**Background**

A rental firm hires out survey equipment to mapping and inspection crews. It needs a quadcopter survey drone that carries the customer's own camera or scanner. Units change hands weekly, get dropped into vans, and are set up by people who have flown them once or twice. The maker is a small precision machine shop with one assembly bench. Dedicated tooling is justified only for pieces that repeat many times in each aircraft.

**Goals**

- Carry a payload of 1.65 kg.
- Hover for 33 minutes (0.55 h) without payload, on about 800 W, and for at least 20 minutes with it.
- Give full thrust of at least twice the loaded weight, for gusts.
- Pack into a case of 800 x 600 x 600 mm inside, with its propellers on, and be made ready for flight without tools.
- Refuse to start if it has not been set up properly.
- Stay in the air long enough to land after any single battery fault.
- Sense obstacles ahead to 40 m, and its height over the ground.
- Let a damaged arm or propeller be changed with ordinary hand tools.

**Constraints**

- 150 aircraft a year.
- At most 9 kg without payload, so that one person can lift it.
- Payloads bolt on by four M3 screws on a 30 mm square, take 12 V at up to 1.5 A, and need 250 mm of height above the ground. They must come off without tools.
- The firm's chargers are for 44.4 V lithium batteries.
- Landings reach 3 g: take 140 N on each side of the landing gear.
- The aircraft must survive being carried at any angle while packed.
- Sites are dusty, with wet grass, and light rain can catch the aircraft in flight.

## Design

**What the hover time asks for**

I budget 7.5 kg for the aircraft, so 9.15 kg or 90 N loaded, which is 22.4 N for each rotor. Hover power falls as the propeller grows. With 576 mm propellers I estimate 800 W empty and 1,070 W loaded. An 18 inch (457 mm) propeller would need 800 x 576/457 = 1,008 W for the same lift, and the same battery would then last 26 minutes. So the propeller is 576 mm, and the motors stand about 1,106 mm apart on the diagonal, which leaves almost 200 mm between neighbouring discs.

The energy comes from two 12-cell packs of 44.4 V and 6 Ah: 533 Wh, of which 33 minutes at 800 W uses 440. One large pack would be simpler, but its failure would drop the aircraft. Two packs feed the power board through ideal diodes. One alone, held to 55 A, gives 2,440 W, and since thrust goes with power to the two-thirds it still lifts (2,440/1,070)^(2/3) = 1.7 times the loaded weight.

Each motor drives its propeller directly. At the governed 4,400 rpm a rotor gives 62 N for 2.0 N·m, the motor's peak. Torque follows thrust, so loaded hover takes 2.0 x 22.4/62 = 0.72 N·m, or 0.77 at 24 N if the aircraft comes out heavier, against 1.0 rated. Two 698 bearings, 30.5 mm between centres, hold the shaft. Thrust passes both ways through them, which matters because the front motors hang upside down.

**Getting 1.4 m into an 800 mm case**

Open, the aircraft is about 1.39 m wide across its blade tips, so the arms must fold. Folding them down about a level pin fails twice. The rear rotor lies 430 mm from its pin, and the pin is only 365 mm above the ground, so the motor would meet the ground first. The latch would also carry the whole lifting moment, 62 N x 0.43 m = 26.6 N·m, which at the 31 mm between pin and latch is 860 N.

With upright pins the arms swing sideways along the hull, and lift is carried across the pin. The latch then sees only what turns the arm about it: 2.0 N·m of motor torque, and 62 N x sin 8° x 0.43 m = 3.7 N·m from the rear motors, which I cant by 8° for yaw. That is 5.7/0.0313 = 182 N on a 4 mm pin.

Both arms on a side fold to the same line, 111 mm from the middle, so the front arms lie 72 mm above the rear ones. The rear arms fold first. Hanging the front motors under their arms and standing the rear ones on theirs brings the propellers back to within 20 mm of the same height. The blades pivot on their hubs and lie back along the arms.

At the hinge the 26.6 N·m becomes 26.6/0.025 = 1.06 kN on each lug, just under 40 MPa where the pin bears. The bushes are closer together and take about 2.6 kN each, up to 62 MPa on phosphor bronze. The pin bends with 8.3 N·m at about 390 MPa, which is why it is stainless 420 hardened to 40 HRC.

A sprung pin drops through a tongue on the arm socket. It can also drop beside an arm that is well folded, so seeing the pin home proves nothing by itself. A second sensor in the block's face sees the socket closed. The flight controller arms only when all eight sensors agree.

A folded arm must not flap when the case is carried on its side. Nested disc springs under the hinge nut brake it. A rear arm weighs about 0.8 kg, which pulls like 0.68 kg at the rotor: 0.68 x 9.81 x 0.43 = 2.9 N·m, against an estimated 2.9 of friction. That leaves no margin for a jolt. More friction would make the fold stiff by hand, so each case holds a buckled webbing strap, 20 mm wide, that goes round all four folded arms, over the packs and under the payload port. It lies just ahead of the packs' grip studs, where it touches no blade, and comes off before the arms open. I will test it.

**Arms, hull and legs**

The arm is a 25 x 23 mm carbon tube. Where it leaves the socket it sees 62 N x 0.40 m = 24.8 N·m on 435 mm³, or 57 MPa. Stiffness settles the size: at an assumed 60 GPa the tip rises 4 mm, while a 16 mm tube with the same wall would rise 17 mm and upset the rotor's aim. A screw at the root and a dowel at the pod enter holes drilled in one jig, so a replaced tube keeps its cant.

Four aluminium 6061 root blocks, 58 mm high, form the hull's corners. Bulkheads tie them in pairs against the arms' lift. Floor and deck are 2.5 mm phenolic laminate and the side panels 2 mm. It is much softer than carbon laminate, so hull stiffness is on my test list.

The legs splay by 29° and stay fixed; folding them would add two more joints to abuse. The payload's face lies 312 mm above the ground. In landing, 140 N acts 179 mm outside the hull, so the beam across the floor carries 25 N·m. At its screw holes that is 25,000/283 = 88 MPa. The leg tube sees 106 MPa at its socket. The skid, with 70 N at each foot, sees 70 x 239/124 = 135 MPa. A landing on one foot doubles that, and a 1 m/s touchdown may put 170 MPa in the beam. Both need drop tests.

**What strangers will pull on**

The packs slide forward into dovetails on the deck and meet floating plugs, so the plugs carry no load. Foam pushes back a pack that has not latched. The power board reads each pack's voltage, and the flight controller must arm only when both are live, so that a pack left out or unplugged keeps the aircraft on the ground. That rule has yet to be set. The payload screws to a shoe that slides into a T slot under the floor. Packs, payload and arms all use the same sprung pin. The payload port hangs on gel bushes and should swing at about 21 Hz, below the rotors' 44 turns a second.

**Making 150 a year**

Most fittings that carry load are milled from 6061. Right and left root blocks differ, but each turns over to serve its rear corner, so two programs make four corners. Covers, nose, tail, tray and pack cases are printed in PA12 powder, which needs no tooling and allows closed curves. The blades are the exception: eight in each aircraft, 600 a year of each hand, and they must match. They are moulded in PA6-GF30. I estimate 1.2 kN of pull on each at full speed, or 34 MPa where the sleeve bears in the eye, which is 6 mm thick. The rubber feet are moulded too.

Motor parts (stator, magnets), speed controllers, flight controller, radio, satellite receiver, lidar, range sensors, cells, tubes, bearings and connectors are bought. A 12 V converter rated at 2 A feeds the payload and a small fan.

**Wires across a fold**

Each speed controller sits in its pod, on a thermal pad against the motor plate. Only two power leads and a signal lead run through the tube. They cross the hinge in a spring spiral guard, with slack in the hull, and end in slim plugs that pass every cable way. When the rotors brake, the diodes take no current back, so a resistor on the floor burns it off.

**Building and mending it**

The floor takes the payload port, then the two sides, bulkheads, legs' beam and electronics. The arms are pinned on while the hull is open, and their leads are plugged in from above. Deck, nose, tail, tray and skids follow, then propellers and packs. To change a propeller, undo four M3 screws. To change an arm, take off the tray and deck, unplug its leads, then free the hinge's set screw and nut.

**Against the brief**

- Payload 1.65 kg, its bolt pattern and 12 V supply: met, with the thrust below, four M3 holes on a 30 mm square, and 2 A for the payload's 1.5 and the fan's 0.1.
- Hover 33 minutes on 800 W: to be tested. It holds at 7.5 kg. If the pieces come out nearer 8.2 kg, as they may, power rises to about 910 W and the time drops to 29 minutes. Above 7.5 kg the packs need larger cells, sized after weighing. At the limit of 9 kg those weigh 2.16 x (9/7.5)^1.5 = 2.84 kg against today's 2.16, which leaves an 8.2 kg aircraft 0.12 kg for the fire wall; if the wall is heavier, other pieces must be lightened.
- Hover 20 minutes loaded: to be tested; 25 expected, 22 at the higher mass.
- Thrust: met by calculation, 2.7 times the loaded weight, 2.6 at the higher mass, or 2.4 at the 9 kg limit.
- Case: met, at 700 x 536 x 518 mm over motors, feet and grip studs.
- No tools to open, or to remove the payload: met.
- Start refused if set up wrongly: met for the arms, by their eight sensors; open for a pack left out or unplugged, until the flight controller has its rule on pack voltage; missed for a pack or payload that is in but not latched, since their lock pins have no sensors. Before release, the flight controller must also sense that both packs and any payload are fully in and latched, and refuse to start if they are not. For a pack, a sensor at its pin is enough. The payload's pin also stands home while the shoe is less than half way in, so the shoe must be sensed too. Where these sensors sit, and how the payload's leads cross the gel bushes without stiffening them, has to be worked out.
- Any single battery fault: met by calculation for a pack that goes dead. Missed for a pack that burns, since its neighbour lies 1 mm away. Before release, the packs must move apart to make room for a fire wall that shields the other pack and the hull, proved by burning a pack.
- Obstacles: met by a sensor rated to 50 m; a lidar reads the height.
- Hand tools for repair: met, though an arm means opening the deck.
- 9 kg: to be weighed with the fire wall and any larger cells. Either mass is within it without them.
- Payload height: met, 312 mm.
- 44.4 V chargers: met in voltage; each needs a lead that fits the pack's socket.
- 3 g landing: to be tested. With both feet down the beam holds by calculation, at 88 MPa against a yield of 276 for 6061-T6. The tubes' 106 and 135 MPa must still be compared with their maker's bending strength; sockets, screws and a landing on one foot are open, and must be worked out too.
- Carried at any angle: missed by the rear arms' brake alone; to be tested with the strap.
- Dust and rain: to be tested. The motors are open, with no seal, because they need the air. They are the weak spot, so varnished windings and sealed bearings must be specified; the parts list names neither so far.
- 150 a year: the processes suit three aircraft a week, but whether the shop's machine and bench hours do has to be worked out.

The model doesn't have these changes yet: it still shows the packs 1 mm apart with today's cells, and lacks the strap, the fire wall, the sensors for packs and payload, the arming rule on pack voltage, and the call for varnished windings and sealed bearings.

design.py (build123d, millimetres) builds the pieces and their assembly, and ends with product, the parts list, where each made piece names the folder of its shop programs. Its other words: bodies: what moves as one, the first standing still; joins: how the copies of a body hold; joints: a tree, each at 0 in the pose drawn; stops: copies that meet at the end of a range; springs: their two ends; cables: drawn only; order: each copy with the way it comes from, and how far; show: about six seconds of the product at work; carries: the load of its use; yearly: how many are made in a year; spec: the ratings, loads, sizes and flows of such a product; drives: what moves each axis; tools: tool points with their payload; balances: it walks, flies, swims or balances. Part 1 of 4:

FILE: design.py
"""Folding quadcopter for survey work: 1100 motor diagonal, two 12-cell packs, quick-attach payload port."""

import math
from bisect import bisect
from functools import cache
from itertools import accumulate

from build123d import *


# ---- Layout
ARM_ANGLE = 40  # from the beam
ROOT_X, ROOT_Y = 63.5, 108  # middle of the face that each arm leaves
FRONT_Z, REAR_Z = 437, 365  # arm axes, staggered so that the arms pass each other
REACH = {"front": 422, "rear": 445}  # root face to motor axis
CANT = {"front": 0, "rear": 8}  # motors turned about their arm, for yaw
PROP_ANGLE = (-87, -100, -75, -98)
BLADE_LAG = (-5, 0, -4, 10, 2, 4, 5, -5)
PARK = 14  # folded propellers, from their arm
PAYLOAD, THRUST, LANDING = 1.65, 62, 140  # kg; N from each rotor at its peak torque; N on each skid in a 3 g landing
TOP_RPM = 4400  # where the propeller takes the peak torque, and the speed controllers govern
ARM_D, LEG_D, SKID_D, TUBE_WALL = 25, 18, 14, 1
PITCH = {2.5: 0.45, 3: 0.5, 4: 0.7, 5: 0.8, 6: 1, 8: 1, 10: 0.75}
CLEAR = {3: 3.4, 4: 4.5, 6: 6.6, 10: 10.5}
TAPPED, SINK_D = 7, 6.8  # depth of blind M3 threads; countersink for ISO 10642 M3
PILOT, TAPPING_HEAD, PRESS_NUT = 2.3, 5.5, 4.2  # holes for ISO 7050 2.9 tapping screws and M3 press nuts
LEAD_IN = 0.4  # chamfer at the mouths of seats and cable ways
GAP, SEAM = 0.2, 0.3  # between printed pieces and their neighbours: small ones, and long ones

# ---- Hull
HALF, FLOOR_Z, PLATE, PANEL, WALL = 73, 332, 2.5, 2, 2
FLANGE_X, FLANGE_Y, NOSE_X, NOSE_Y = 56, 126, 46, 156
TAIL_X, TAIL_Y, TAIL_R = 44, 150, 8
PANEL_Y = 91.5
SENSOR, SENSOR_Z, SENSOR_SEAT, SENSOR_BACK, SENSOR_EAR, SENSOR_BOSS = 41, 430, 151, 31, 27, 10
LENS_PITCH = 12.5
NOSE_SEAMS, SEAM_GROOVE = (390, 341), (0.8, 0.4)  # heights; width and depth
CHIN, CHIN_SCREW, CHIN_WEB = 5, (20, -146), 2
FILTER, FILTER_Y, FILTER_FREE = (60, 20, 3), -129, 4
INSERT_D, INSERT = 4, 6  # heat-set M3 inserts
DECK_SLOT = (22, 14)  # passes an XT60 plug
FAN, FAN_DEPTH, FAN_HOLES, FAN_Z = 40, 10, 32, 362  # standard 40 fan
LIDAR_Y, PORT_Y, UNIT_EAR, UNIT_TAPPED = 80, -100, 15, 7
BUTTON_X, BUTTON_Z, BUTTON_THREAD, BUTTON_DEEP = -14, 392.5, 10, 16  # stop button in the tail
ANTENNA_AT, ANTENNA_THREAD, ANTENNA_STUD, ANTENNA_KNEE, ANTENNA_WHIP, ANTENNA_SPLAY = (31, 134), 6, 8, 14, 48, 30  # under the tail

# ---- Root block and arm socket: x along the arm, y toward the hinge, z toward the near deck
BLOCK_W, BLOCK_H, BLOCK_TALL, STUB = 30, 31, 58, 15.5
BLOCK_BACK, BLOCK_SIDE_Y, BLOCK_END_X = 15, 81, 44
END_SCREW_X, END_SCREWS = 50.5, (10, -10, -30)
SIDE_SCREW_Y, SIDE_SCREWS = 86.5, (4, -20, -36)
POSTS = [(-6, -1), (-7.5, 12)]
BULKHEAD, BULKHEAD_HALF, BULKHEAD_TOP, BULKHEAD_WINDOW = 2.66, 51.7, 6, (70, 24)
TIE_SCREW_X, TIE_SCREWS, SHELL_BOSS = 47.7, (0, -20, -38), 7
HINGE, PIN_D, PIN_HEAD_D, LUG_R, FORK, STOP_FLAT, FOLD = (STUB, 21.7), 6, 8, 6.6, 19, 16, 130
DISC_SPRING, DISCS = (12, 4.2, 0.6, 0.7), 4  # outside, inside, thickness, and height at 550 N; so many are nested
KNUCKLE_R, KNUCKLE, BUSH_D, BUSH_FLANGE, BUSH_LONG = 6.4, 16.4, 8, 1.2, 7
WAY_Y, WAY_D, GUARD_D = 3, 12.5, 9.5  # cable way, and the spiral guard in it
LOCK_SENSOR, SENSING_GAP = (3, 22), 0.3  # it sees the lock pin's collar only while the pin is home
ARM_SENSED, ARM_SENSOR_SUNK = (0, -11), 0.05  # the pin also drops beside a folded arm, so a like sensor in the stub's face sees the socket close on it
KEY_X, KEY_RIB, KEY_D, DOWEL = 40.5, 1.5, 3.05, (3, 8)  # a screw at the root and a dowel at the pod enter holes in the arm tube
LOCK_AT, SLOT_TOP, SLOT, TONGUE_TIP, TONGUE_Y = (9.3, -9), -5.5, 5, 3, -4.2
PLAY, SLOT_FLOOR, POCKET_AT, POCKET = 0.1, TONGUE_Y + 0.5, (2, -20), (22, 15, 12)
FORK_R, PIN_FLATS, BUSH_FLATS, SIDE_TAPPED = 4.1, 6, 9, 12
SET_SCREW, SET_FLAT_R, SET_FLAT_LONG = 5, 2.5, 5  # an M3 set screw of this length keys the hinge pin, on a flat at its journal's end
SOCKET_FLANGE, SOCKET_END, TUBE_START, SOCKET_EAR = 18.6, 45, 17.6, (6, 21)
PINCH_X, PINCH_Z, SLIT, SAW_D, SAW_AT = (28.5, 39.5), 17, 1.2, 80, 58

# ---- Sprung lock pin: z from the face that its tip leaves
LOCK_D, LOCK_OUT, LOCK_GUIDE, LOCK_DEEP, LOCK_STROKE = 4, 3.3, 3.5, 21, 4
LOCK_THREAD, LOCK_STEM, LOCK_COLLAR, COLLAR_R, LOCK_BUSH, LOCK_HEAD, KNOB = 8, 3.5, 2, 3.3, 5.5, 1.5, 5.5
BARREL_D, BARREL_HEAD, BARREL_IN = 10, 12, 12
LONG_KNOB = (16, 30)  # the rear arms' knobs reach below the hull
SPRING_D, SPRING_WIRE, SPRING_FREE = 6.2, 0.5, 14
SPRING_FITTED = LOCK_DEEP - LOCK_BUSH - LOCK_GUIDE - LOCK_COLLAR

# ---- Pod: origin on the motor plate, x outward, z toward the propeller
TUBE_Z, TUBE_END, MOUNT, MOUNT_R, MOUNT_HALF, MOUNT_WAIST = 15, -45, 4, 30.3, 20, -50
CLAMP_X, POD_TAIL = {"front": -60, "rear": -72}, {"front": -79, "rear": -95}
CLAMP_LONG, CLAMP_SCREW, CLAMP_FOOT, CLAMP_LIFT, FLUTE_D = 30, (9, 16.7), 4, 0.5, 6.4
CRADLE_HALF, CRADLE = 9, 5
POD_R, POD_HIGH, POD_WALL, COVER_SCREW, COVER_SEAT, TAIL_SEAT, TAIL_SCREW = 32.5, 28.5, 1.6, (1, 25), 23, 14, 10
POD_LENS, POD_LENS_Z = (24, 11), 16
SCOOP_AT, SCOOP_R, SCOOP_Z = (38, 46), 12, 13  # beside the lens: how far out and round
POD_RIB, POD_RIB_X, POD_RIB_Y, SCREW_BOSS = (1.6, 0.7), -42, (-9, -3, 3, 9), (6, 4, 6)  # ribs: width and height; boss: radii and height
POD_RIB_LONG = 36
DRAIN_D, DRAINS = 3, [(4, 5), (4, -5), (-76, 9), (-76, -9)]  # in the rear covers, which lie open side up
FEED_X, PHASE_X, ESC, ESC_X, ESC_EAR, PAD = -40.3, 17.5, (35, 26, 9), -10.5, (-20, 16.5), 1
LEAD_SLOT, LINER, PAD_GAP = (18, 7), 0.8, 0.8
LIGHT, LIGHT_X, LIGHT_PLUG, BOARD = (7, 18), 25.5, 5.5, 1.6

# ---- Motor: heights from the plate
MOTOR_R, FOOT_R, FOOT, RIM_FROM, RIM_TO, RIM_WALL = 33.5, 23, 4, 8, 18, 1.2
BAND_FROM, BAND_TO, BELL_RIM, BELL_CONE, BELL_TOP, BOSS_R = 18.5, 36.8, 45, 48.5, 53, 14
BASE_VENTS, BELL_VENTS, VENT, VENT_SAW = (12, (11.7, 14.7), 1.7, 0), (8, (39.6, 42.2), 3, 8), 1.1, 16  # count, rows, depth, sweep
BASE_FLOOR, BASE_STEP, BASE_STEP_R, COLUMN_R, STATOR_SEAT_R, COLUMN_TOP = 7, 9.5, 27, 13.5, 12, 38.5
STATOR_FROM, STATOR_TO, STATOR_R, END_TURNS, SLOTS, POLES = 20, 35, 30, 3.5, 24, 28
BEARING_D, BEARING_W, SHAFT_D, LOW_BEARING, SHAFT_HEAD = 19, 6, 8, 2, 10  # 698 bearings
BELL_ROOF, SPIGOT, SPIGOT_R, WINDOW_R, WINDOW_D, HEAD_SEAT = 43.3, 1.6, 31.1, 22.5, 12, 50
MOTOR_PCD, HUB_SQUARE, SHAFT_THREAD, SHAFT_END = 32, 14, (5, 9), LOW_BEARING + 0.3
TRIM_D, TRIM_DEEP = 5, 1.5  # pockets for balancing putty

# ---- Folding propeller
PIVOT, HUB_W, HUB_PLATE, HUB_CAP, WASHER, EYE, EYE_R, SLEEVE_D = 28, 25, 4, 3, 0.8, 6, 11, 6
HUB_BOSS = (20, 4)  # under each blade's pivot
WAVE = 0.7  # room for the wave washer that presses on each blade
CAP_HOLES = (4.1, 6)  # for the blade screws, and in the middle
HUB_GAP, BLADE_SEAT = EYE + 2 * WASHER + WAVE, WASHER + EYE / 2
BLADE_Z = BELL_TOP + HUB_PLATE + BLADE_SEAT
SPACER_HALF, SHANK, BLADE_EDGE, BLADE_FOLD = PIVOT - EYE_R - 0.25, 14, 0.9, 92
# span from the pivot, leading edge y and z, trailing edge y and z, thickness, camber, fullness
BLADE = [(SHANK, 10.8, 0, -10.8, 0, 5.8, 0, 1), (24, 14, 3, -20, -7, 5.6, 0.7, 0.6), (40, 20, 5, -33, -15, 4.8, 2.2, 0.1), (65, 23, 5, -35, -15, 4.1, 2.5, 0),
         (100, 23, 4.5, -33, -11, 3.6, 2.4, 0), (140, 22, 4, -27, -7, 3.2, 2.1, 0), (190, 20, 3, -20, -4, 2.7, 1.6, 0), (242, 18, 1.5, -12, -3, 2.1, 1, 0),
         (250, 11, -2, -13, -6, 2.1, 0.6, 0), (260, -2, -10, -12, -13, 1.8, 0.1, 0)]

# ---- Legs
LEG_ANGLE, LEG_Y, TRACK, BALL_D, SKID_LONG, BALL_SINK = 29, 20, 504, 32, 530, 5
LEG_TOP, LEG_GRIP, LEG_SOCKET, LEG_EAR, LEG_PINCH, LEG_PINCH_AT = 361, 24, 23, 16.5, 12.5, (5.5, 13.5)
LEG_TAB, LEG_TAB_TOP, LEG_FOOT, LEG_FOOT_END, LEG_SIDE_SCREW, LEG_FLOOR_SCREW, LEG_SCREW_Y = 3.5, 28, 4, -22.5, 24, -18.5, 7
LEG_SAW_D, LEG_SAW_AT, LEG_SINK, LEG_WINDOW = 60, (-22, -8), 3.5, (5.3, LEG_GRIP + 6.3)
BEAM, BEAM_END = 10, 7
LEG_PIN, LEG_PIN_AT, TEE_PIN_AT = (4, 22), 12, 19  # spring pins through each end of the leg
TEE_HALF, TEE_TOP, TEE_BOTTOM, TEE_GAP, TEE_FLANGE, TEE_RIDGE, TEE_CHAMFER = 26, 30, -13, 0.3, 5.8, 11.5, 2
TEE_SCREWS = [(13.3, 25), (13.3, 10.5), (19, -9.8)]

# ---- Antenna cap
CAP_Y, NECK_R, NECK, CAP_R, CAP_FLOOR, CAP_RIM, DOME, PILLAR_R = -103, 53, 18, 54.5, 1.5, 4.5, 18, 42
NECK_GROOVE, NECK_MARK = (1.5, 0.8), (7, 3, 5)  # under the rim: height and depth; two notches in front: from the middle, wide and high
PATCH_D, PATCH, COAX_D = 60, 11, 10
COMPASS, COMPASS_Y, COMPASS_HOLE = (18, 12, 5), -44, 6  # from the cap's middle

# ---- Packs: y from the front face, z from the case's underside
PACK, PACK_X, PACK_Y, PACK_WALL = (67, 253, 48), 34, -40, 1.8
RECESS, RECESS_Y, STUD_Y, GAUGE_Y = (31, 95, 1), 82.5, 48, 152
STUD_ROOF, GAUGE_DEEP = 2.4, 2.8
RUNNER, RUNNER_IN, RUNNER_OUT, RUNNER_FLARE, RAIL, TRAY_FLOOR, PACK_LOCK = 4, 9.5, 17.5, 3, 24, 2, (14, 215)
FUNNEL, RUNNER_NOSE, LOCK_HOLE, RAMP_X = (6, 26), (2, 10), 5, 16.6  # lead-ins of rails and runners, across and along
BUFFER, BUFFER_Z, BUFFER_POCKET, OVERTRAVEL = (36, 10, 8), 11.3, 3.5, 2  # foam that presses both packs back on their lock pins
PLUG_FLOAT, PLUG_EAR, SHOULDER = 0.6, 2, (3, 2.2)  # each supply plug floats on two shoulder screws
CONTACT, PLUG_FLANGE, GUARD_Y, TAB_X, TAB_Z, FUSE, CELL_PAD = (4, 9), (25, 5), (10.5, 12), 14, 29.5, (12.5, 6.8, 10), (31, 90, 7)
PLUG, PLUG_Z, POLE, CELLS, CELLS_Y = (20, 7), 5.8, 3.6, (61, 222, 37.8), 20
GUARD_HALF, GUARD_TOP, TAPS_Z, TAP_SOCKET = 27, 38, (22, 35), (14, 3, 4)  # protection board, and the lead from the cells' taps
GAUGE, PACK_SCREWS = (26, 4), [(side * 28, y) for side in (1, -1) for y in (5.5, PACK[1] - 5.5)]
TRAY_SCREWS = [(side * PACK_X, y) for side in (1, -1) for y in (-25, 40, 105)]
BAR_HALF, BAR, BAR_LOW, BAR_HIGH, BAR_SCREW, SOCKET_EARS, LEADS_Y = 70, 8, 12, 17.8, 61, 13, -70

# ---- Electronics and payload port
POWER, POWER_Y, STACK, STACK_LOW, STACK_HIGH = (94, 135), -12.5, [(side * 41, y) for side in (1, -1) for y in (-55, 48)], 15, 42
PACK_OUTLETS = [(side * PACK_X, LEADS_Y - 3) for side in (1, -1)]
ARM_OUTLETS = [(41, -36), (-41, -36), (41, 29), (-41, 29)]
SMALL_OUTLETS = {"5 V A": (-9, 50), "5 V B": (9, 50)}
TWELVE_OUTLETS = {"fan": (25, 50), "payload": (0, -74)}  # two poles, so that no 5 V lead fits them
BRAKE_OUTLET, BRAKE_POLE, BRAKE_HIGH, BULLET_D = (41, 14), 2.5, 16, 4.6
RESISTOR, RESISTOR_Y, RESISTOR_FEET, RESISTOR_FOOT, RESISTOR_TAG = (50, 14, 15), 108, [(19.85, -10.7), (-19.85, 10.7)], 2.5, 33
ISOLATOR, ISOLATOR_HOLE, ISOLATOR_SLEEVE, ISOLATOR_WASHER = (12, 7), 8, 5, 1
POWER_R, OUTLET_HIGH, SMALL_HIGH, DAMPER, DAMPER_STUD, DAMPER_TAPPED = 4, 24, 10, 8, 6, 4
PILOT_UNIT, PILOT_FEET, SOCKET_PITCH, SOCKET_DEEP = (44, 56, 22), (17, 22), (12, 9), 2.5
GNSS, GNSS_Y, RADIO, RADIO_Y = (44, 24, 10), -47, (46, 34, 14), 76
PAYLOAD_Y, RECEIVER, RECEIVER_FEET, ROOF, T_SLOT, T_MOUTH, SHOE_STOP, SHOE_HOLES = -35, (72, 64, 12), (30, 24), 3, (50.4, 5.2), 42, 28, 30
SHOE_NOSE, SHOE_CHAMFER, MOUTH_FLARE, SLOT_CHAMFER = (3.8, 9), 1.5, (2.5, 6), 1.2  # lead-ins

# ---- Worked out
STOP_ANGLE = FOLD - math.degrees(PLAY / STOP_FLAT)  # the stop face leads by the hinge's play
SPRING_STACK = DISC_SPRING[3] + (DISCS - 1) * DISC_SPRING[2]
SENSED = (LOCK_AT[1], SLOT_TOP + LOCK_GUIDE + LOCK_COLLAR / 2)
SENSOR_FACE = LOCK_AT[0] - COLLAR_R - SENSING_GAP
ARM_SENSOR_FACE = STUB - ARM_SENSOR_SUNK
ARM_TUBE = {end: reach + TUBE_END - TUBE_START for end, reach in REACH.items()}
FLANGE_Z = KNUCKLE / 2 + BUSH_FLANGE
FORK_Z = FORK / 2 - FLANGE_Z  # the knuckle lies on the far lug, and is clear of the near one
SET_HOLE = (HINGE[0], HINGE[1] + SET_FLAT_R + SET_SCREW, -(FLANGE_Z + BLOCK_H / 2) / 2)  # the set screw's top, midway in the far lug
FLOOR_TOP = FLOOR_Z + PLATE
DECK_Z = FRONT_Z + BLOCK_H / 2
DECK_TOP = DECK_Z + PLATE
BLOCK_FOOT = BLOCK_H / 2 - BLOCK_TALL
COS, SIN = math.cos(math.radians(ARM_ANGLE)), math.sin(math.radians(ARM_ANGLE))
END_Y = ROOT_Y + BLOCK_W / 2 * COS
PACK_Z = DECK_TOP + TRAY_FLOOR + RUNNER  # the runners lie on the tray
BAR_Y = PACK_Y - OVERTRAVEL
POWER_Z = FLOOR_TOP + STACK_LOW
SHELF_Z = POWER_Z + BOARD + STACK_HIGH
LEG_UP = Vector(-math.sin(math.radians(LEG_ANGLE)), 0, math.cos(math.radians(LEG_ANGLE)))
LEG_OUT = Vector(LEG_UP.Z, 0, -LEG_UP.X)
SKID_AT = Vector(TRACK / 2 - HALF, 0, BALL_D / 2 - FLOOR_Z)  # from the hull's lower edge
LEG_MOUTH = SKID_AT + LEG_UP * (LEG_TOP - LEG_GRIP)

UP, DOWN, AFT, FORE, RIGHT, LEFT = (0, 0, 1), (0, 0, -1), (0, 1, 0), (0, -1, 0), (1, 0, 0), (-1, 0, 0)
STANDING = (Align.CENTER, Align.CENTER, Align.MIN)
CUT = Mode.SUBTRACT
SIDES = (1, -1)


# ================================================================ Features

def polar(r, angle, about=(0, 0)):
    return about[0] + r * math.cos(math.radians(angle)), about[1] + r * math.sin(math.radians(angle))


def ring(r, count, start=0):
    return [polar(r, start + k * 360 / count) for k in range(count)]


def four(x, y):
    return [(x, y), (-x, y), (-x, -y), (x, -y)]


def pair(x, *rest):
    return [(x, *rest), (-x, *rest)]


def level(points, z):
    return [(x, y, z) for x, y in points]


def both_sides(*points):
    """A right half outline, completed by its mirror image."""
    return [*points, *((-p[0], *p[1:]) for p in reversed(points) if p[0])]


def profile(*points, mode=Mode.ADD):
    """In a sketch: a polygon; a third number rounds that corner."""
    with BuildSketch(mode=Mode.PRIVATE) as shape:
        Polygon(*(p[:2] for p in points), align=None)
        for x, y, radius in (p for p in points if len(p) > 2):
            fillet(shape.vertices().sort_by_distance((x, y, 0))[0], radius)
    add(shape.sketch, mode=mode)


def round_off(points, radius):
    """In a sketch: rounds the corners nearest to the points."""
    fillet([vertices().sort_by_distance((x, y, 0))[0] for x, y in points], radius)


def bore(points, way, d, depth, mode=CUT):
    with Locations(*(Plane(p, z_dir=way) for p in points)):
        Cylinder(d / 2, depth, align=STANDING, mode=mode)


def lead_in(points, way, d):
    with Locations(*(Plane(p, z_dir=way) for p in points)):
        Cone(d / 2 + LEAD_IN, d / 2 - LEAD_IN, 2 * LEAD_IN, align=STANDING, mode=CUT)


def boss(points, way, d, height):
    bore(points, way, d, height, Mode.ADD)


def tapped(points, way, d, depth):
    """A blind thread, with the tap drill run on beyond it."""
    bore(points, way, d, depth)
    bore(points, way, d - PITCH[d], depth + 3 * PITCH[d])


def block(x, y, z, mode=Mode.ADD):
    with Locations((sum(x) / 2, sum(y) / 2, sum(z) / 2)):
        Box(abs(x[1] - x[0]), abs(y[1] - y[0]), abs(z[1] - z[0]), mode=mode)


def about(size, middle=0):
    return middle - size / 2, middle + size / 2


def pad(plane, width, height, radius, depth, mode=Mode.ADD):
    """A rounded rectangle, extruded from the plane's origin."""
    with BuildSketch(plane) as shape:
        SlotOverall(width, height) if radius * 2 == height else RectangleRounded(width, height, radius)
    extrude(shape.sketch, depth, mode=mode)


def turned(points, mode=Mode.ADD):
    with BuildSketch(Plane.XZ) as section:
        profile(*points)
    revolve(section.sketch, Axis.Z, mode=mode)


def facing(origin, way, across=RIGHT):
    return Plane(origin, across, way)


def smooth(rows, count, start=None):
    """Rows at even steps, on curves that pass through the given ones without overshoot."""
    steps = [math.hypot(b[0] - a[0], max(abs(v - u) for u, v in zip(a[1:], b[1:]))) for a, b in zip(rows, rows[1:])]
    rates = [[(v - u) / h for u, v in zip(a, b)] for a, b, h in zip(rows, rows[1:], steps)]
    slopes = [start or rates[0], *([2 * p * q / (p + q) if p * q > 0 else 0 for p, q in zip(a, b)] for a, b in zip(rates, rates[1:])), rates[-1]]
    out = []
    for i in range(count):
        s, k = i * sum(steps) / (count - 1), 0
        while k < len(steps) - 1 and s > steps[k]:
            s, k = s - steps[k], k + 1
        t, h = s / steps[k], steps[k]
        out.append([(1 + 2 * t) * (1 - t) ** 2 * a + t * (1 - t) ** 2 * h * p + t * t * (3 - 2 * t) * b + t * t * (t - 1) * h * q
                    for a, b, p, q in zip(rows[k], rows[k + 1], slopes[k], slopes[k + 1])])
    return out


def in_block(x, y):
    """A point of the hull's front right corner, in the root block's frame."""
    dx, dy = x - ROOT_X, y + ROOT_Y
    return dx * COS - dy * SIN, dx * SIN + dy * COS


def in_hull(u, v):
    return ROOT_X + u * COS + v * SIN, -ROOT_Y - u * SIN + v * COS


def corner_y(x, inset=0):
    """How far fore or aft the hull's corner face lies at x."""
    return ROOT_Y - (x - ROOT_X) * COS / SIN - inset / SIN


POST_HOLES = [(side * x, end * y) for side in SIDES for end in SIDES for x, y in (in_hull(*p) for p in POSTS)]
PILLARS = [polar(PILLAR_R, 90 + 120 * k, (0, CAP_Y)) for k in range(3)]
NOSE_R = (NOSE_X ** 2 + (NOSE_Y - FLANGE_Y) ** 2) / (2 * (NOSE_Y - FLANGE_Y))
SIDE_WAY, END_WAY = (-COS, -SIN, 0), (-SIN, COS, 0)
SIDE_HOLES = [(*in_block(HALF - PANEL, -SIDE_SCREW_Y), z) for z in SIDE_SCREWS]
END_HOLES = [(*in_block(END_SCREW_X, -END_Y), z) for z in END_SCREWS]
TIE_HOLES = [(*in_block(TIE_SCREW_X, -END_Y), z) for z in TIE_SCREWS]
DECK_SLOTS = [*pair(PACK_X, LEADS_Y), (0, CAP_Y)]
RESISTOR_HOLES = [(x, RESISTOR_Y + y) for x, y in RESISTOR_FEET]


# ================================================================ Hull

def nose_arc(inset=0, back=FLANGE_Y - 1):
    """In a sketch: the round of the nose."""
    with BuildSketch(mode=Mode.PRIVATE) as shape:
        with Locations((0, NOSE_R - NOSE_Y)):
            Circle(NOSE_R - inset)
        with Locations((0, -back)):
            Rectangle(2 * HALF, NOSE_Y, align=(Align.CENTER, Align.MAX), mode=Mode.INTERSECT)
    add(shape.sketch)


@cache
def hull_plan():
    with BuildSketch() as plan:
        profile(*both_sides((FLANGE_X, -FLANGE_Y, 1.5), (FLANGE_X, -corner_y(FLANGE_X), 4), (HALF, -corner_y(HALF), 2), (HALF, corner_y(HALF), 2),
                            (FLANGE_X, corner_y(FLANGE_X), 4), (FLANGE_X, FLANGE_Y, 1.5), (TAIL_X, FLANGE_Y, 2), (TAIL_X, TAIL_Y, TAIL_R)))
        nose_arc()
        round_off(pair(NOSE_X, -FLANGE_Y), 2)
    return plan.sketch


@cache
def make_deck():
    with BuildPart() as deck:
        with BuildSketch():
            add(hull_plan())
            with Locations(*POST_HOLES, *PILLARS, *pair(BAR_SCREW, BAR_Y - BAR / 2)):
                Circle(CLEAR[3] / 2, mode=CUT)
            with Locations(*TRAY_SCREWS):  # for M3 press nuts
                Circle(PRESS_NUT / 2, mode=CUT)
            with Locations(*DECK_SLOTS):  # for the pack leads and the antenna's
                SlotOverall(*DECK_SLOT, mode=CUT)
        extrude(amount=PLATE)
    return deck.part


@cache
def make_floor():
    legs = [(x, LEG_Y + y) for x, y in four(HALF + LEG_FLOOR_SCREW, LEG_SCREW_Y)]
    isolators = [(x, PAYLOAD_Y + y) for x, y in four(*RECEIVER_FEET)]
    with BuildPart() as floor:
        with BuildSketch():
            add(hull_plan())
            with Locations(*POST_HOLES, *STACK, *legs, *RESISTOR_HOLES, *pair(*CHIN_SCREW), *pair(UNIT_EAR, LIDAR_Y), *pair(UNIT_EAR, PORT_Y)):
                Circle(CLEAR[3] / 2, mode=CUT)
            with Locations(*isolators):
                Circle(ISOLATOR_HOLE / 2, mode=CUT)
            with Locations(*pair(*ANTENNA_AT)):
                Circle(CLEAR[ANTENNA_THREAD] / 2, mode=CUT)
            with Locations((0, FILTER_Y)):  # air inlet
                RectangleRounded(FILTER[0] - 6, FILTER[1] - 6, 4, mode=CUT)
            with Locations((0, LIDAR_Y)):
                SlotOverall(22, 11, mode=CUT)
            with Locations((0, PORT_Y)):
                Circle(7, mode=CUT)
        extrude(amount=PLATE)
    return floor.part


PANEL_HOLES = [*((-SIDE_SCREW_Y, FRONT_Z + z) for z in SIDE_SCREWS), *((SIDE_SCREW_Y, REAR_Z - z) for z in SIDE_SCREWS)]


@cache
def make_side_panel():
    with BuildPart() as panel:
        with BuildSketch():
            with Locations((0, (FLOOR_TOP + DECK_Z) / 2)):
                RectangleRounded(2 * PANEL_Y, DECK_Z - FLOOR_TOP, 1)
            with Locations(*PANEL_HOLES, *((y, FLOOR_Z + LEG_SIDE_SCREW) for y in about(2 * LEG_SCREW_Y, LEG_Y))):
                Circle(CLEAR[3] / 2, mode=CUT)
        extrude(amount=PANEL)
    return panel.part


@cache
def make_shelf():
    (x, front), (_, rear) = STACK[:2]
    with BuildPart() as shelf:
        with BuildSketch():
            profile(*both_sides((x + 5, front - 6, 4), (x + 5, front + 6, 4), (28, front + 6, 5), (28, rear - 6, 5), (x + 5, rear - 6, 4), (x + 5, rear + 6, 4),
                                (26, rear + 6, 5), (26, RADIO_Y + 19, 4)))
            with Locations(*STACK, *four(*PILOT_FEET), *pair(UNIT_EAR, GNSS_Y), *pair(UNIT_EAR, RADIO_Y)):
                Circle(CLEAR[3] / 2, mode=CUT)
            with Locations((0, SMALL_OUTLETS["5 V A"][1] - 2)):
                SlotOverall(38, 12, mode=CUT)
            RectangleRounded(24, 32, 5, mode=CUT)
        extrude(amount=PLATE)
    return shelf.part


@cache
def bulkhead_plan(more=0):
    """x across the hull, y toward the near deck; the notches pass the shell's bosses."""
    with BuildSketch() as plan:
        with Locations((0, (BULKHEAD_TOP + BLOCK_FOOT) / 2)):
            RectangleRounded(2 * (BULKHEAD_HALF + more), BULKHEAD_TOP - BLOCK_FOOT + 2 * more, 1 + more)
        with Locations(*(p for z in END_SCREWS[1:] for p in pair(END_SCREW_X + 2, z))):
            SlotCenterToCenter(4, SHELL_BOSS + 2 * (SEAM - more), mode=CUT)
    return plan.sketch


BULKHEAD_HOLES = [p for z in TIE_SCREWS for p in pair(TIE_SCREW_X, z, BULKHEAD)]
BULKHEADS = [facing((0, -END_Y, FRONT_Z), FORE), facing((0, END_Y, REAR_Z), AFT)]


@cache
def make_bulkhead():  # ties a pair of root blocks together against the arms' lift
    with BuildPart() as bulkhead:
        with BuildSketch():
            add(bulkhead_plan())
            with Locations((0, (BULKHEAD_TOP + BLOCK_FOOT) / 2)):
                RectangleRounded(*BULKHEAD_WINDOW, 8, mode=CUT)
        extrude(amount=BULKHEAD)
        with Locations(*BULKHEAD_HOLES):
            CounterSinkHole(CLEAR[3] / 2, SINK_D / 2, counter_sink_angle=90)
    return bulkhead.part


def end_shell(end, block_z, seat):
    """In a part: the wall of the nose (end -1) or tail (end 1), with room for root blocks and bulkhead, and a seat for the range sensor."""
    inside = BLOCK_END_X if end < 0 else TAIL_X - WALL
    with BuildSketch(Plane.XY.offset(FLOOR_TOP)) as wall:
        add(hull_plan())
        with Locations((0, end * (PANEL_Y + GAP))):
            Rectangle(4 * HALF, 4 * NOSE_Y, align=(Align.CENTER, Align.MAX if end > 0 else Align.MIN), mode=CUT)
        with BuildSketch(mode=Mode.PRIVATE) as room:
            tip = (inside, -FLANGE_Y) if end < 0 else (inside, TAIL_Y - WALL, TAIL_R - WALL)
            profile(*both_sides((HALF - WALL, 0), (HALF - WALL, end * corner_y(HALF - WALL, WALL)), (FLANGE_X - WALL, end * corner_y(FLANGE_X - WALL, WALL)),
                                (FLANGE_X - WALL, end * END_Y), (inside, end * END_Y), tip))
            if end < 0:
                nose_arc(WALL, FLANGE_Y)
        add(room.sketch, mode=CUT)
    extrude(wall.sketch, DECK_Z - FLOOR_TOP - SEAM)
    with BuildSketch(Plane.XY.offset(block_z - GAP)) as notch:
        edge = in_hull(0, -BLOCK_W / 2)[0] - 2 * GAP
        profile(*both_sides((2 * HALF, 0), (2 * HALF, end * (END_Y + (2 * HALF - edge) * SIN / COS)), (edge, end * END_Y, 6)))
    extrude(notch.sketch, BLOCK_TALL + 2 * GAP, mode=CUT)
    with BuildSketch(BULKHEADS[end > 0]) as rebate:
        add(bulkhead_plan(SEAM))
    extrude(rebate.sketch, BULKHEAD + SEAM, mode=CUT)
    heights = [FRONT_Z + z if end < 0 else REAR_Z - z for z in END_SCREWS]
    bore([p for z in heights for p in pair(END_SCREW_X, end * FLANGE_Y, z)], (0, -end, 0), CLEAR[3], FLANGE_Y - END_Y)
    face, ears = facing((0, end * seat, SENSOR_Z), (0, -end, 0)), pair(SENSOR_EAR, end * seat, SENSOR_Z)
    pad(face, SENSOR, SENSOR, 6, 6)
    boss(ears, face.z_dir, 8, SENSOR_BOSS)
    pad(face, SENSOR + 2 * GAP, SENSOR + 2 * GAP, 6, -SENSOR_BOSS, CUT)
    pad(face, 2 * SENSOR_EAR + 9, 9, 4.5, -SENSOR_BOSS, CUT)
    pad(face, SENSOR_BACK + 2 * GAP, SENSOR_BACK + 2 * GAP, 3, SENSOR_BOSS, CUT)
    bore(ears, face.z_dir, CLEAR[3], SENSOR_BOSS)


@cache
def make_nose():
    with BuildPart() as nose:
        end_shell(-1, FRONT_Z + BLOCK_FOOT, SENSOR_SEAT)
        boss(pair(*CHIN_SCREW, FLOOR_TOP), UP, 8, 12)
        bore(pair(*CHIN_SCREW, FLOOR_TOP), UP, INSERT_D, INSERT + 2)
        for z in NOSE_SEAMS:
            with BuildSketch(Plane.XY.offset(z)) as seam:
                with Locations((0, NOSE_R - NOSE_Y)):
                    Circle(NOSE_R + 1)
                    Circle(NOSE_R - SEAM_GROOVE[1], mode=CUT)
                with Locations((0, -FLANGE_Y - 2)):
                    Rectangle(2 * HALF, NOSE_Y, align=(Align.CENTER, Align.MAX), mode=Mode.INTERSECT)
            extrude(seam.sketch, SEAM_GROOVE[0], mode=CUT)
    return nose.part


@cache
def make_tail():
    with BuildPart() as tail:
        end_shell(1, REAR_Z - BLOCK_H / 2, TAIL_Y)
        with BuildSketch(facing((0, TAIL_Y, FAN_Z), FORE)):
            for y in range(-15, 16, 5):
                with Locations((0, y)):
                    SlotOverall(2 * math.sqrt(18.5 ** 2 - y ** 2), 3.5)
            with Locations(*four(FAN_HOLES / 2, FAN_HOLES / 2)):
                Circle(CLEAR[3] / 2)
        extrude(amount=WALL, mode=CUT)
        bore([(BUTTON_X, TAIL_Y, BUTTON_Z)], FORE, CLEAR[BUTTON_THREAD], WALL)
    return tail.part


@cache
def make_chin():
    with BuildPart() as chin:
        with BuildSketch():
            profile(*both_sides((50, FILTER_Y + 15, 3), (50, WALL - FLANGE_Y, 2)))
            nose_arc(1, FLANGE_Y - 3)
        extrude(amount=-CHIN)
        pad(facing((0, FILTER_Y, 0), DOWN), *FILTER[:2], 3, FILTER[2], CUT)
        with BuildSketch():  # inlet louvres
            with Locations((0, FILTER_Y)), GridLocations(6, 0, 9, 1):
                SlotOverall(FILTER[1] - 5, 4, rotation=90)
        extrude(amount=-CHIN, mode=CUT)
        with BuildSketch(Plane.XY.offset(-CHIN_WEB)):
            with Locations(*pair(CHIN_SCREW[0], CHIN_SCREW[1] - 4)):
                SlotCenterToCenter(8, 7, rotation=90)
        extrude(amount=-CHIN, mode=CUT)
        bore(pair(*CHIN_SCREW, 0), DOWN, CLEAR[3], CHIN)
    return chin.part


@cache
def make_filter():  # open-cell foam, its rim squeezed by a quarter
    with BuildPart() as foam:
        pad(Plane.XY, FILTER[0] - GAP, FILTER[1] - GAP, 3, FILTER_FREE)
    return foam.part


# ================================================================ Antenna cap

@cache
def make_neck():
    back, pillars = BAR_Y - BAR - GAP - CAP_Y, [(x, y - CAP_Y, 0) for x, y in PILLARS]
    with BuildPart() as neck:
        Cylinder(NECK_R, NECK, align=STANDING)
        block(about(2 * NECK_R), (0, NECK_R), (0, NECK), CUT)
        block(about(2 * NECK_R), (0, back), (0, NECK))  # hood over the pack leads
        bore([(0, 0, 0)], UP, 2 * (NECK_R - WALL), NECK - CAP_FLOOR)
        block(about(2 * (NECK_R - WALL)), (0, back), (0, NECK - CAP_FLOOR), CUT)
        bore([(0, 0, 0)], UP, PATCH_D, NECK)
        boss(pillars, UP, 8, NECK)
        bore(pillars, UP, CLEAR[3], NECK)
        bore([(0, COMPASS_Y, 0)], UP, COMPASS_HOLE, NECK)
        with BuildSketch(Plane.XY.offset(NECK)) as groove:
            Circle(NECK_R + 1)
            Circle(NECK_R - NECK_GROOVE[1], mode=CUT)
            Rectangle(3 * NECK_R, 2 * NECK_R, align=(Align.CENTER, Align.MIN), mode=CUT)
        extrude(groove.sketch, -NECK_GROOVE[0], mode=CUT)
        for side in SIDES:
            pad(facing((side * NECK_MARK[0], -NECK_R, NECK / 3), AFT), *NECK_MARK[1:], 1, 1.1, CUT)
    return neck.part


@cache
def make_ground_plate():
    with BuildPart() as plate:
        turned([(COAX_D / 2, 0), (CAP_R, 0), (CAP_R, CAP_RIM), (CAP_R - CAP_FLOOR, CAP_RIM), (CAP_R - CAP_FLOOR, CAP_FLOOR), (COAX_D / 2, CAP_FLOOR)])
        bore(level(ring(PILLAR_R, 3, 90), 0), UP, CLEAR[3], CAP_FLOOR)
        bore([(0, COMPASS_Y, 0)], UP, COMPASS_HOLE, CAP_FLOOR)
    return plate.part


@cache
def make_radome():
    r, spigot, bosses = CAP_R - 0.5, CAP_R - CAP_FLOOR - GAP, level(ring(PILLAR_R, 3, 90), CAP_FLOOR)
    with BuildPart() as dome:
        turned([(spigot - 1.2, CAP_FLOOR), (spigot, CAP_FLOOR), (spigot, CAP_RIM + 0.1), (r, CAP_RIM + 0.1), (r, DOME - 5.5, 2), (r - 6, DOME - 1.5, 8), (20, DOME, 200), (0, DOME),
                (0, DOME - POD_WALL), (20, DOME - POD_WALL), (r - 6.6, DOME - 3), (spigot - 1.2, DOME - 6)])
        boss(bosses, UP, 8, DOME - CAP_FLOOR - 2.2)
        bore(bosses, UP, INSERT_D, INSERT + 4)
    return dome.part


# ================================================================ Arm fold

def lock_seat(plane):
    """In a part: guide, spring chamber and M8 x 1 thread of a lock pin."""
    bore([plane.origin], plane.z_dir, LOCK_D, LOCK_GUIDE)
    bore([plane.origin + plane.z_dir * LOCK_DEEP], -plane.z_dir, LOCK_THREAD - PITCH[LOCK_THREAD], LOCK_DEEP - LOCK_GUIDE)
    bore([plane.origin + plane.z_dir * LOCK_DEEP], -plane.z_dir, LOCK_THREAD, LOCK_BUSH + 2)


@cache
def make_right_root_block():
    side, back = in_block(HALF - PANEL, -BLOCK_SIDE_Y), in_block(BLOCK_END_X, -END_Y)
    trunk = [side + (1,), (-BLOCK_BACK, side[1] - (side[0] + BLOCK_BACK) * SIN / COS, 1), (-BLOCK_BACK, back[1] + (back[0] + BLOCK_BACK) * COS / SIN, 2), back + (1,)]
    root = ((HALF - PANEL - ROOT_X - BLOCK_W / 2 * SIN) / COS, BLOCK_W / 2, 5.8)
    touch = polar(LUG_R, STOP_ANGLE - 90, HINGE)
    stop = polar(STOP_FLAT, STOP_ANGLE, touch)
    with BuildPart() as part:
        with BuildSketch(Plane.XY.offset(BLOCK_FOOT)):
            profile((0, -BLOCK_W / 2), (0, BLOCK_W / 2), root, *trunk)
        extrude(amount=BLOCK_TALL)
        with BuildSketch():  # stub, with the hinge lugs and the horns on which the folded socket lies flat
            profile((-4 * COS, -BLOCK_W / 2 - 4 * SIN), (0, -BLOCK_W / 2, 5.8), (STUB, -BLOCK_W / 2), HINGE, touch, stop, (*polar(4, STOP_ANGLE + 90, stop), 1), (9.5, 25.5, 5.8), (3.3, BLOCK_W / 2, 5.8), (-0.5, BLOCK_W / 2))
            with Locations(HINGE):
                Circle(LUG_R)
        extrude(amount=BLOCK_H / 2, both=True)
        pad(facing((2 * STUB, BLOCK_W / 2, FORK_Z), AFT), 4 * STUB, FORK, FORK_R, 2 * STUB, CUT)  # fork
        pad(facing((STUB, SLOT_FLOOR, SLOT_TOP - SLOT / 2), FORE), 2 * STUB - 1, SLOT, SLOT / 2, BLOCK_W / 2, CUT)
        pad(facing((-BLOCK_BACK, *POCKET_AT), RIGHT, UP), *POCKET[:2], 5, POCKET[2], CUT)  # lightening pocket
        bore([(STUB, WAY_Y, 0)], LEFT, WAY_D, STUB + BLOCK_BACK)
        bore([(*HINGE, BLOCK_H / 2)], DOWN, PIN_D, BLOCK_H)
        bore([(*HINGE, BLOCK_H / 2)], DOWN, PIN_HEAD_D, BLOCK_H / 2)
        lead_in([(*HINGE, BLOCK_H / 2)], DOWN, PIN_HEAD_D)
        bore([SET_HOLE], AFT, CLEAR[3], STOP_FLAT)  # spot face that sinks the set screw under the stop face
        bore([SET_HOLE], FORE, 3, SET_SCREW)
        lead_in([(-BLOCK_BACK, WAY_Y, 0)], RIGHT, WAY_D)
        lock_seat(Plane((*LOCK_AT, SLOT_TOP)))
        bore([(-BLOCK_BACK, *SENSED)], RIGHT, LOCK_SENSOR[0] + PLAY, BLOCK_BACK + SENSOR_FACE + 0.5)
        bore([(-BLOCK_BACK, *ARM_SENSED)], RIGHT, LOCK_SENSOR[0] + PLAY, BLOCK_BACK + STUB)
        tapped(level(POSTS, BLOCK_H / 2), DOWN, 3, TAPPED)
        tapped(level(POSTS, BLOCK_FOOT), UP, 3, TAPPED)
        tapped(END_HOLES + TIE_HOLES, END_WAY, 3, TAPPED)
        bore(SIDE_HOLES, SIDE_WAY, 3, SIDE_TAPPED)
    return part.part


@cache
def make_left_root_block():
    with BuildPart() as part:
        add(mirror(make_right_root_block(), Plane.XZ, mode=Mode.PRIVATE))
    return part.part


PINCH_HOLES = [(x, -SOCKET_EAR[0], side * PINCH_Z) for x in PINCH_X for side in SIDES]
KEY_HOLE = (KEY_X, BLOCK_W / 2 + KEY_RIB, 0)


@cache
def make_right_arm_socket():
    start, w, h, (ear_y, ear_z) = STUB + PLAY, BLOCK_W / 2, BLOCK_H / 2, SOCKET_EAR
    top, bottom = SLOT_TOP - 2 * PLAY, SLOT_TOP - SLOT + 2 * PLAY
    with BuildPart() as socket:
        with BuildSketch(Plane.YZ.offset(start)):  # barrel with its pinch ears, square on the side that meets the stop
            upper = [(w, h - 1, 1.5), (ear_y, h, 4.2), (ear_y, ear_z, 1.5), (-ear_y, ear_z, 1.5), (-ear_y, h, 4.2), (-w, 6.5)]
            profile(*upper, *((p[0], -p[1], *p[2:]) for p in reversed(upper)))
        extrude(amount=SOCKET_END - start)
        block((start, SOCKET_FLANGE), about(BLOCK_W), about(BLOCK_H))
        block((start, SOCKET_FLANGE), about(BLOCK_W), (h, ear_z), CUT)
        block((start, SOCKET_FLANGE), about(BLOCK_W), (-h, -ear_z), CUT)
        with BuildSketch():  # knuckle, and the rib for the tube's key screw
            profile((start, w - 1), (SOCKET_END, w - 1), (SOCKET_END, w + KEY_RIB), (30.5, w + KEY_RIB, 4.2), polar(KNUCKLE_R, 45, HINGE), (start, HINGE[1]))
            with Locations(HINGE):
                Circle(KNUCKLE_R)
        extrude(amount=KNUCKLE / 2, both=True)
        with BuildSketch(Plane.XZ.offset(-TONGUE_Y)):  # tongue with the ramp that lifts the lock pin
            profile((start, top), (start, bottom), (TONGUE_TIP, bottom), (TONGUE_TIP, top - 2.8), (TONGUE_TIP + 4, top))
        extrude(amount=w + TONGUE_Y)
        bore([(*LOCK_AT, top)], DOWN, LOCK_D, SLOT)
        bore([(*HINGE, KNUCKLE / 2)], DOWN, BUSH_D, KNUCKLE)
        bore([(SOCKET_END, 0, 0)], LEFT, ARM_D, SOCKET_END - TUBE_START)
        bore([(start, WAY_Y, 0)], RIGHT, WAY_D, TUBE_START - start)
        lead_in([(SOCKET_END, 0, 0)], LEFT, ARM_D)
        lead_in([(start, WAY_Y, 0)], RIGHT, WAY_D)
        for side in SIDES:
            lead_in([(*HINGE, side * KNUCKLE / 2)], (0, 0, -side), BUSH_D)
        bore([(SAW_AT, -SLIT / 2, 0)], AFT, SAW_D, SLIT)
        bore(PINCH_HOLES, FORE, FLUTE_D, w)
        bore(PINCH_HOLES, AFT, CLEAR[3], ear_y)
        bore(PINCH_HOLES, AFT, 3, ear_y + w)
        bore([KEY_HOLE], FORE, 3, w)
    return socket.part


@cache
def make_left_arm_socket():
    with BuildPart() as socket:
        add(mirror(make_right_arm_socket(), Plane.XZ, mode=Mode.PRIVATE))
    return socket.part


def relief(r, width, z):
    turned([(r, z), (r + 2, z), (r + 2, z + width), (r, z + width)], CUT)


def flats(across, z):
    for side in SIDES:
        block((side * across / 2, side * across), about(2 * across), z, CUT)


# The hinge pin's head passes the near lug and bears on the knuckle, so the disc springs under its nut brake the arm against the far lug,
# and a folded arm stays put when the aircraft is carried. A set screw in the far lug keeps the pin from turning with the arm and undoing its nut.
PIN_HEAD, PIN_SEAT, PIN_SHOULDER, PIN_END = 3, FLANGE_Z - BLOCK_H / 2, 0.5 - BLOCK_H, -BLOCK_H - 9
PIN_RELIEF, SEAT_RELIEF, STEM_RELIEF = (1.55, 1.1), (2.75, 1.1), (1.15, 1.1)  # radius, width
HEAD_R, JOURNAL_R, LOCK_R = PIN_HEAD_D / 2 - 0.02, PIN_D / 2 - 0.02, LOCK_D / 2 - 0.015
HINGE_PIN = [(0, PIN_HEAD), (HEAD_R, PIN_HEAD), (HEAD_R, PIN_SEAT), (JOURNAL_R, PIN_SEAT), (JOURNAL_R, PIN_SHOULDER + 0.4), (2.6, PIN_SHOULDER), (2, PIN_SHOULDER),
             (2, PIN_END + 0.5), (1.5, PIN_END), (0, PIN_END)]
HINGE_BUSH = [(3, BUSH_FLANGE), (5.5, BUSH_FLANGE), (5.5, 0), (BUSH_D / 2 + 0.02, 0), (BUSH_D / 2 + 0.02, 0.5 - BUSH_LONG), (BUSH_D / 2 - 0.25, -BUSH_LONG), (3, -BUSH_LONG)]
LOCK_SHOULDER, KNOB_Z = LOCK_DEEP - LOCK_BUSH - LOCK_STROKE, LOCK_DEEP + LOCK_HEAD + 0.3
LOCK_PIN = [(0, -LOCK_OUT), (1.1, -LOCK_OUT), (LOCK_R, 0.9 - LOCK_OUT), (LOCK_R, LOCK_GUIDE), (COLLAR_R, LOCK_GUIDE), (COLLAR_R, LOCK_GUIDE + LOCK_COLLAR), (2.3, LOCK_GUIDE + LOCK_COLLAR),
            (2.3, LOCK_SHOULDER), (1.67, LOCK_SHOULDER), (1.67, KNOB_Z), (1.5, KNOB_Z), (1.5, KNOB_Z + KNOB - 0.6), (1.1, KNOB_Z + KNOB - 0.2), (0, KNOB_Z + KNOB - 0.2)]
LOCK_NUT = [(LOCK_STEM / 2, -LOCK_BUSH), (3.4, -LOCK_BUSH), (4, 0.6 - LOCK_BUSH), (4, -1.5), (3.3, -1.5), (3.3, 0), (5.5, 0), (5.5, LOCK_HEAD), (LOCK_STEM / 2, LOCK_HEAD)]
LOCK_KNOB = [(1.5, 0), (3, 0), (3, 1.5), (5, 3.5), (5, KNOB), (1.5, KNOB)]
REAR_KNOB = [(0, 0), (3.5, 0), (3.5, LONG_KNOB[1] - 5), (LONG_KNOB[0] / 2, LONG_KNOB[1] - 3), (LONG_KNOB[0] / 2, LONG_KNOB[1]), (0, LONG_KNOB[1])]


@cache
def make_hinge_pin():
    with BuildPart() as pin:
        turned(HINGE_PIN)
        relief(*PIN_RELIEF, PIN_SHOULDER - PIN_RELIEF[1])
        relief(*SEAT_RELIEF, PIN_SEAT - SEAT_RELIEF[1])
        flats(PIN_FLATS, (0, PIN_HEAD))
        block((SET_FLAT_R, PIN_D), about(PIN_D), (PIN_SHOULDER, PIN_SHOULDER + SET_FLAT_LONG), CUT)
    return pin.part


@cache
def make_hinge_bush():  # a reamer is run through each pair once it is pressed in
    with BuildPart() as bush:
        turned(HINGE_BUSH)
    return bush.part


@cache
def make_lock_pin():
    with BuildPart() as pin:
        turned(LOCK_PIN)
        relief(*STEM_RELIEF, KNOB_Z)
    return pin.part


@cache
def make_lock_bush():
    with BuildPart() as bush:
        turned(LOCK_NUT)
        flats(BUSH_FLATS, (0, LOCK_HEAD))
    return bush.part


LOCK_BARREL = [(0, 0), (BARREL_D / 2 - 0.5, 0), (BARREL_D / 2, 0.5), (BARREL_D / 2, BARREL_IN), (BARREL_HEAD / 2, BARREL_IN), (BARREL_HEAD / 2, LOCK_DEEP), (0, LOCK_DEEP)]


@cache
def make_lock_barrel():  # a lock pin's seat for the nylon tray
    with BuildPart() as barrel:
        turned(LOCK_BARREL)
        lock_seat(Plane.XY)
    return barrel.part

def liner(size, long):
    """A flanged sleeve that keeps the leads off a hard edge."""
    with BuildPart() as sleeve:
        for more, z, depth, mode in ((-2 * GAP, 0, -long, Mode.ADD), (2 * LINER, 0, LINER, Mode.ADD), (-2 * (GAP + LINER), LINER, -long - LINER, CUT)):
            with BuildSketch(Plane.XY.offset(z)):
                SlotOverall(size[0] + more, size[1] + more, rotation=90) if size[0] > size[1] else Circle((size[0] + more) / 2)
            extrude(amount=depth, mode=mode)
    return sleeve.part


@cache
def make_root_liner():
    return liner((WAY_D, WAY_D), BLOCK_BACK + STUB - GAP)


@cache
def make_socket_bush():
    return liner((WAY_D, WAY_D), TUBE_START - STUB - PLAY)


@cache
def make_feed_grommet():
    return liner(LEAD_SLOT, MOUNT)


@cache
def make_deck_grommet():
    return liner(DECK_SLOT, PLATE)


@cache
def make_phase_liner():
    return liner(LEAD_SLOT, MOUNT + BASE_FLOOR)


@cache
def make_lock_knob():
    with BuildPart() as knob:
        turned(LOCK_KNOB)
    return knob.part


@cache
def make_rear_lock_knob():
    with BuildPart() as knob:
        turned(REAR_KNOB)
        tapped([(0, 0, 0)], UP, 3, TAPPED)
    return knob.part


@cache
def make_lock_spring():
    return tube(SPRING_D, SPRING_D - 2 * SPRING_WIRE, SPRING_FITTED)


# ================================================================ Pod

def clamp_holes(end):
    return [(CLAMP_X[end] + x, y) for x, y in four(*CLAMP_SCREW)]


def cover_holes(end):
    return [(COVER_SCREW[0], side * COVER_SCREW[1]) for side in SIDES] + [(CLAMP_X[end] - TAIL_SCREW, 0)]


MOTOR_HOLES, ESC_HOLES = ring(MOTOR_PCD / 2, 4, 45), [(ESC_EAR[0], side * ESC_EAR[1]) for side in SIDES]


@cache
def mount_plan(end, more=0):
    tail, half, r = POD_TAIL[end] + 2.4 - more, MOUNT_HALF + more, MOUNT_R + more
    x, y = polar(r, math.degrees(math.atan2(half, MOUNT_WAIST) - math.acos(r / math.hypot(half, MOUNT_WAIST))))
    with BuildSketch() as plan:
        with BuildLine():
            FilletPolyline((x, y), (MOUNT_WAIST, half), (tail, half), (tail, -half), (MOUNT_WAIST, -half), (x, -y), radius=4.5)
            ThreePointArc((x, -y), (r, 0), (x, y))
        make_face()
    return plan.sketch


def motor_plate(end):
    with BuildPart() as plate:
        extrude(mount_plan(end), MOUNT, dir=DOWN)
        block(about(CLAMP_LONG, CLAMP_X[end]), about(2 * CRADLE_HALF), (0, CRADLE))
        bore([(TUBE_END + 1, 0, TUBE_Z)], LEFT, ARM_D, 2 * CLAMP_LONG)
        with BuildSketch():
            Circle(7)
            with Locations((FEED_X, 0), (PHASE_X, 0)):
                SlotOverall(*LEAD_SLOT, rotation=90)
        extrude(amount=-MOUNT, mode=CUT)
        with Locations(*(facing((x, y, -MOUNT), DOWN) for x, y in MOTOR_HOLES)):
            CounterSinkHole(CLEAR[3] / 2, SINK_D / 2, counter_sink_angle=90)
        bore(level(clamp_holes(end) + cover_holes(end) + ESC_HOLES, -MOUNT), UP, 3, MOUNT + CRADLE)
        bore([(CLAMP_X[end], 0, -MOUNT)], UP, DOWEL[0], MOUNT + CRADLE)
    return plate.part


@cache
def make_front_motor_plate():
    return motor_plate("front")


@cache
def make_rear_motor_plate():
    return motor_plate("rear")


@cache
def make_tube_clamp():
    r, foot = ARM_D / 2 + 2.5, MOUNT_HALF - 0.2
    with BuildPart() as clamp:
        with BuildSketch(Plane.YZ):
            profile(*both_sides((foot, CLAMP_LIFT), (foot, CLAMP_FOOT), polar(r, 20, (0, TUBE_Z))))
            with Locations((0, TUBE_Z)):
                Circle(r)
                Circle(ARM_D / 2, mode=CUT)
                Rectangle(ARM_D, TUBE_Z, align=(Align.CENTER, Align.MAX), mode=CUT)
        extrude(amount=CLAMP_LONG / 2, both=True)
        bore(level(four(*CLAMP_SCREW), CLAMP_FOOT), UP, FLUTE_D, ARM_D)
        bore(level(four(*CLAMP_SCREW), 0), UP, CLEAR[3], CLAMP_FOOT)
    return clamp.part


@cache
def make_tube_cap():
    long, r = -TUBE_END - MOTOR_R - 1, ARM_D / 2
    with BuildPart() as cap:
        for inset, depth, mode in ((0, long, Mode.ADD), (2.3, long - 1.2, CUT)):
            with BuildSketch(Plane.YZ):
                with Locations((0, TUBE_Z)):
                    Circle(r - inset)
                    Rectangle(2 * (r - inset), TUBE_Z - GAP, align=(Align.CENTER, Align.MAX))
            extrude(amount=depth, mode=mode)
        with BuildSketch(Plane.YZ):  # spigot in the tube's end
            with Locations((0, TUBE_Z)):
                Circle(r - TUBE_WALL - GAP)
                Circle(r - 2.3, mode=CUT)
                Rectangle(ARM_D, ARM_D, align=(Align.CENTER, Align.MAX), mode=CUT)
        extrude(amount=-6)
    return cap.part


def arch(x, half, high, n, base):
    """The pod's section: n is 2 for an ellipse and more for a fuller shape."""
    turns = [k * math.pi / 400 for k in range(401)]
    fine = [Vector(x, half * math.copysign(abs(math.cos(t)) ** (2 / n), math.cos(t)), base + (high - base) * (math.sin(t) ** (2 / n) if 0 < k < 400 else 0)) for k, t in enumerate(turns)]
    run = [0, *accumulate((b - a).length for a, b in zip(fine, fine[1:]))]
    spots = [(bisect(run, s := run[-1] * k / 12) - 1, s) for k in range(1, 12)]
    points = [fine[0], *(fine[i] + (fine[i + 1] - fine[i]) * ((s - run[i]) / (run[i + 1] - run[i])) for i, s in spots), fine[-1]]
    ways = [Vector(0, 0, way * run[-1] / 12) for way in SIDES]
    return Wire([Edge.make_spline(points, ways, parameters=list(range(13)), scale=False), Edge.make_line(fine[-1], fine[0])])


@cache
def pod_body(end, wall=0):
    """The cover's skin, or with a wall the room inside it. Rows are x, half width, height and fullness."""
    r, high, half, edge = POD_R - wall, POD_HIGH - wall, MOUNT_HALF + 2.4 - wall, 6 - wall
    shares = (0.15, 0.3, 0.45, 0.6, 0.75, 0.87, 0.95, 1)
    tail = [(POD_TAIL[end] + wall + edge * (1 - math.sqrt(1 - f * f)), half - edge * (1 - f), 15 - wall - edge * (1 - f) / 2, 5) for f in shares]
    waist = [(MOUNT_WAIST - 4, half + 0.1, 15.5 - wall, 4.5), (-30, 26.8 - wall, 18.5 - wall, 3.5), (-12, 30.8 - wall, 25 - wall, 3)]
    head = [(r * math.sqrt(1 - f * f), r * f, high * (1 - 1.1 * (1 - f) ** 4), 2.8) for f in reversed(shares)]
    return Solid.make_loft([arch(*row, -bool(wall)) for row in smooth(tail + waist + head, 36)])


def lens_window(less, mode):
    pad(Plane.YZ.offset(POD_R / 2).shift_origin((POD_R / 2, 0, POD_LENS_Z)), POD_LENS[0] - less, POD_LENS[1] - less, (POD_LENS[1] - less) / 2, POD_R, mode)


def pod_cover(end):
    holes = cover_holes(end)
    scoops = [polar(SCOOP_AT[0], side * SCOOP_AT[1]) for side in SIDES]
    with BuildPart() as room:
        add(pod_body(end, POD_WALL))
        bore(level(holes, MOUNT), UP, 8, POD_HIGH)  # pillars
        bore(level(scoops, SCOOP_Z - POD_WALL), UP, 2 * (SCOOP_R + POD_WALL), POD_HIGH)
    with BuildPart() as ribs:
        for y in POD_RIB_Y:
            pad(Plane((POD_RIB_X, y, MOUNT)), POD_RIB_LONG, POD_RIB[0], POD_RIB[0] / 2, POD_HIGH)
        add(pod_body(end).moved(Pos(0, 0, POD_RIB[1])), mode=Mode.INTERSECT)
    with BuildPart() as cover:
        add(pod_body(end))
        add(ribs.part)
        with Locations(*level(holes[:2], COVER_SEAT - SCREW_BOSS[2])):
            Cone(*SCREW_BOSS, align=STANDING)
        bore(level(scoops, SCOOP_Z), UP, 2 * SCOOP_R, POD_HIGH)
        add(room.part, mode=CUT)
        extrude(mount_plan(end, GAP), MOUNT, dir=UP, mode=CUT)
        bore(level(holes[:2], COVER_SEAT) + level(holes[2:], TAIL_SEAT), UP, 6.2, POD_HIGH)
        bore(level(holes, 0), UP, CLEAR[3], POD_HIGH)
        lens_window(0, CUT)
        if end == "rear":
            bore(level(DRAINS, MOUNT), UP, DRAIN_D, POD_HIGH)
    return cover.part


@cache
def make_front_pod_cover():
    return pod_cover("front")


@cache
def make_rear_pod_cover():
    return pod_cover("rear")


@cache
def make_light_lens():
    with BuildPart() as lens:
        add(pod_body("front"))
        lens_window(SEAM, Mode.INTERSECT)
        add(pod_body("front", POD_WALL), mode=CUT)
    return lens.part


@cache
def make_thermal_pad():  # squeezed by a fifth
    with BuildPart() as sheet:
        pad(Plane.XY, ESC[0] - 2, ESC[1] - 2, 2, PAD)
    return sheet.part


@cache
def make_light_board():
    with BuildPart() as board:
        pad(Plane.XY, *LIGHT, 1, BOARD)
    return board.part
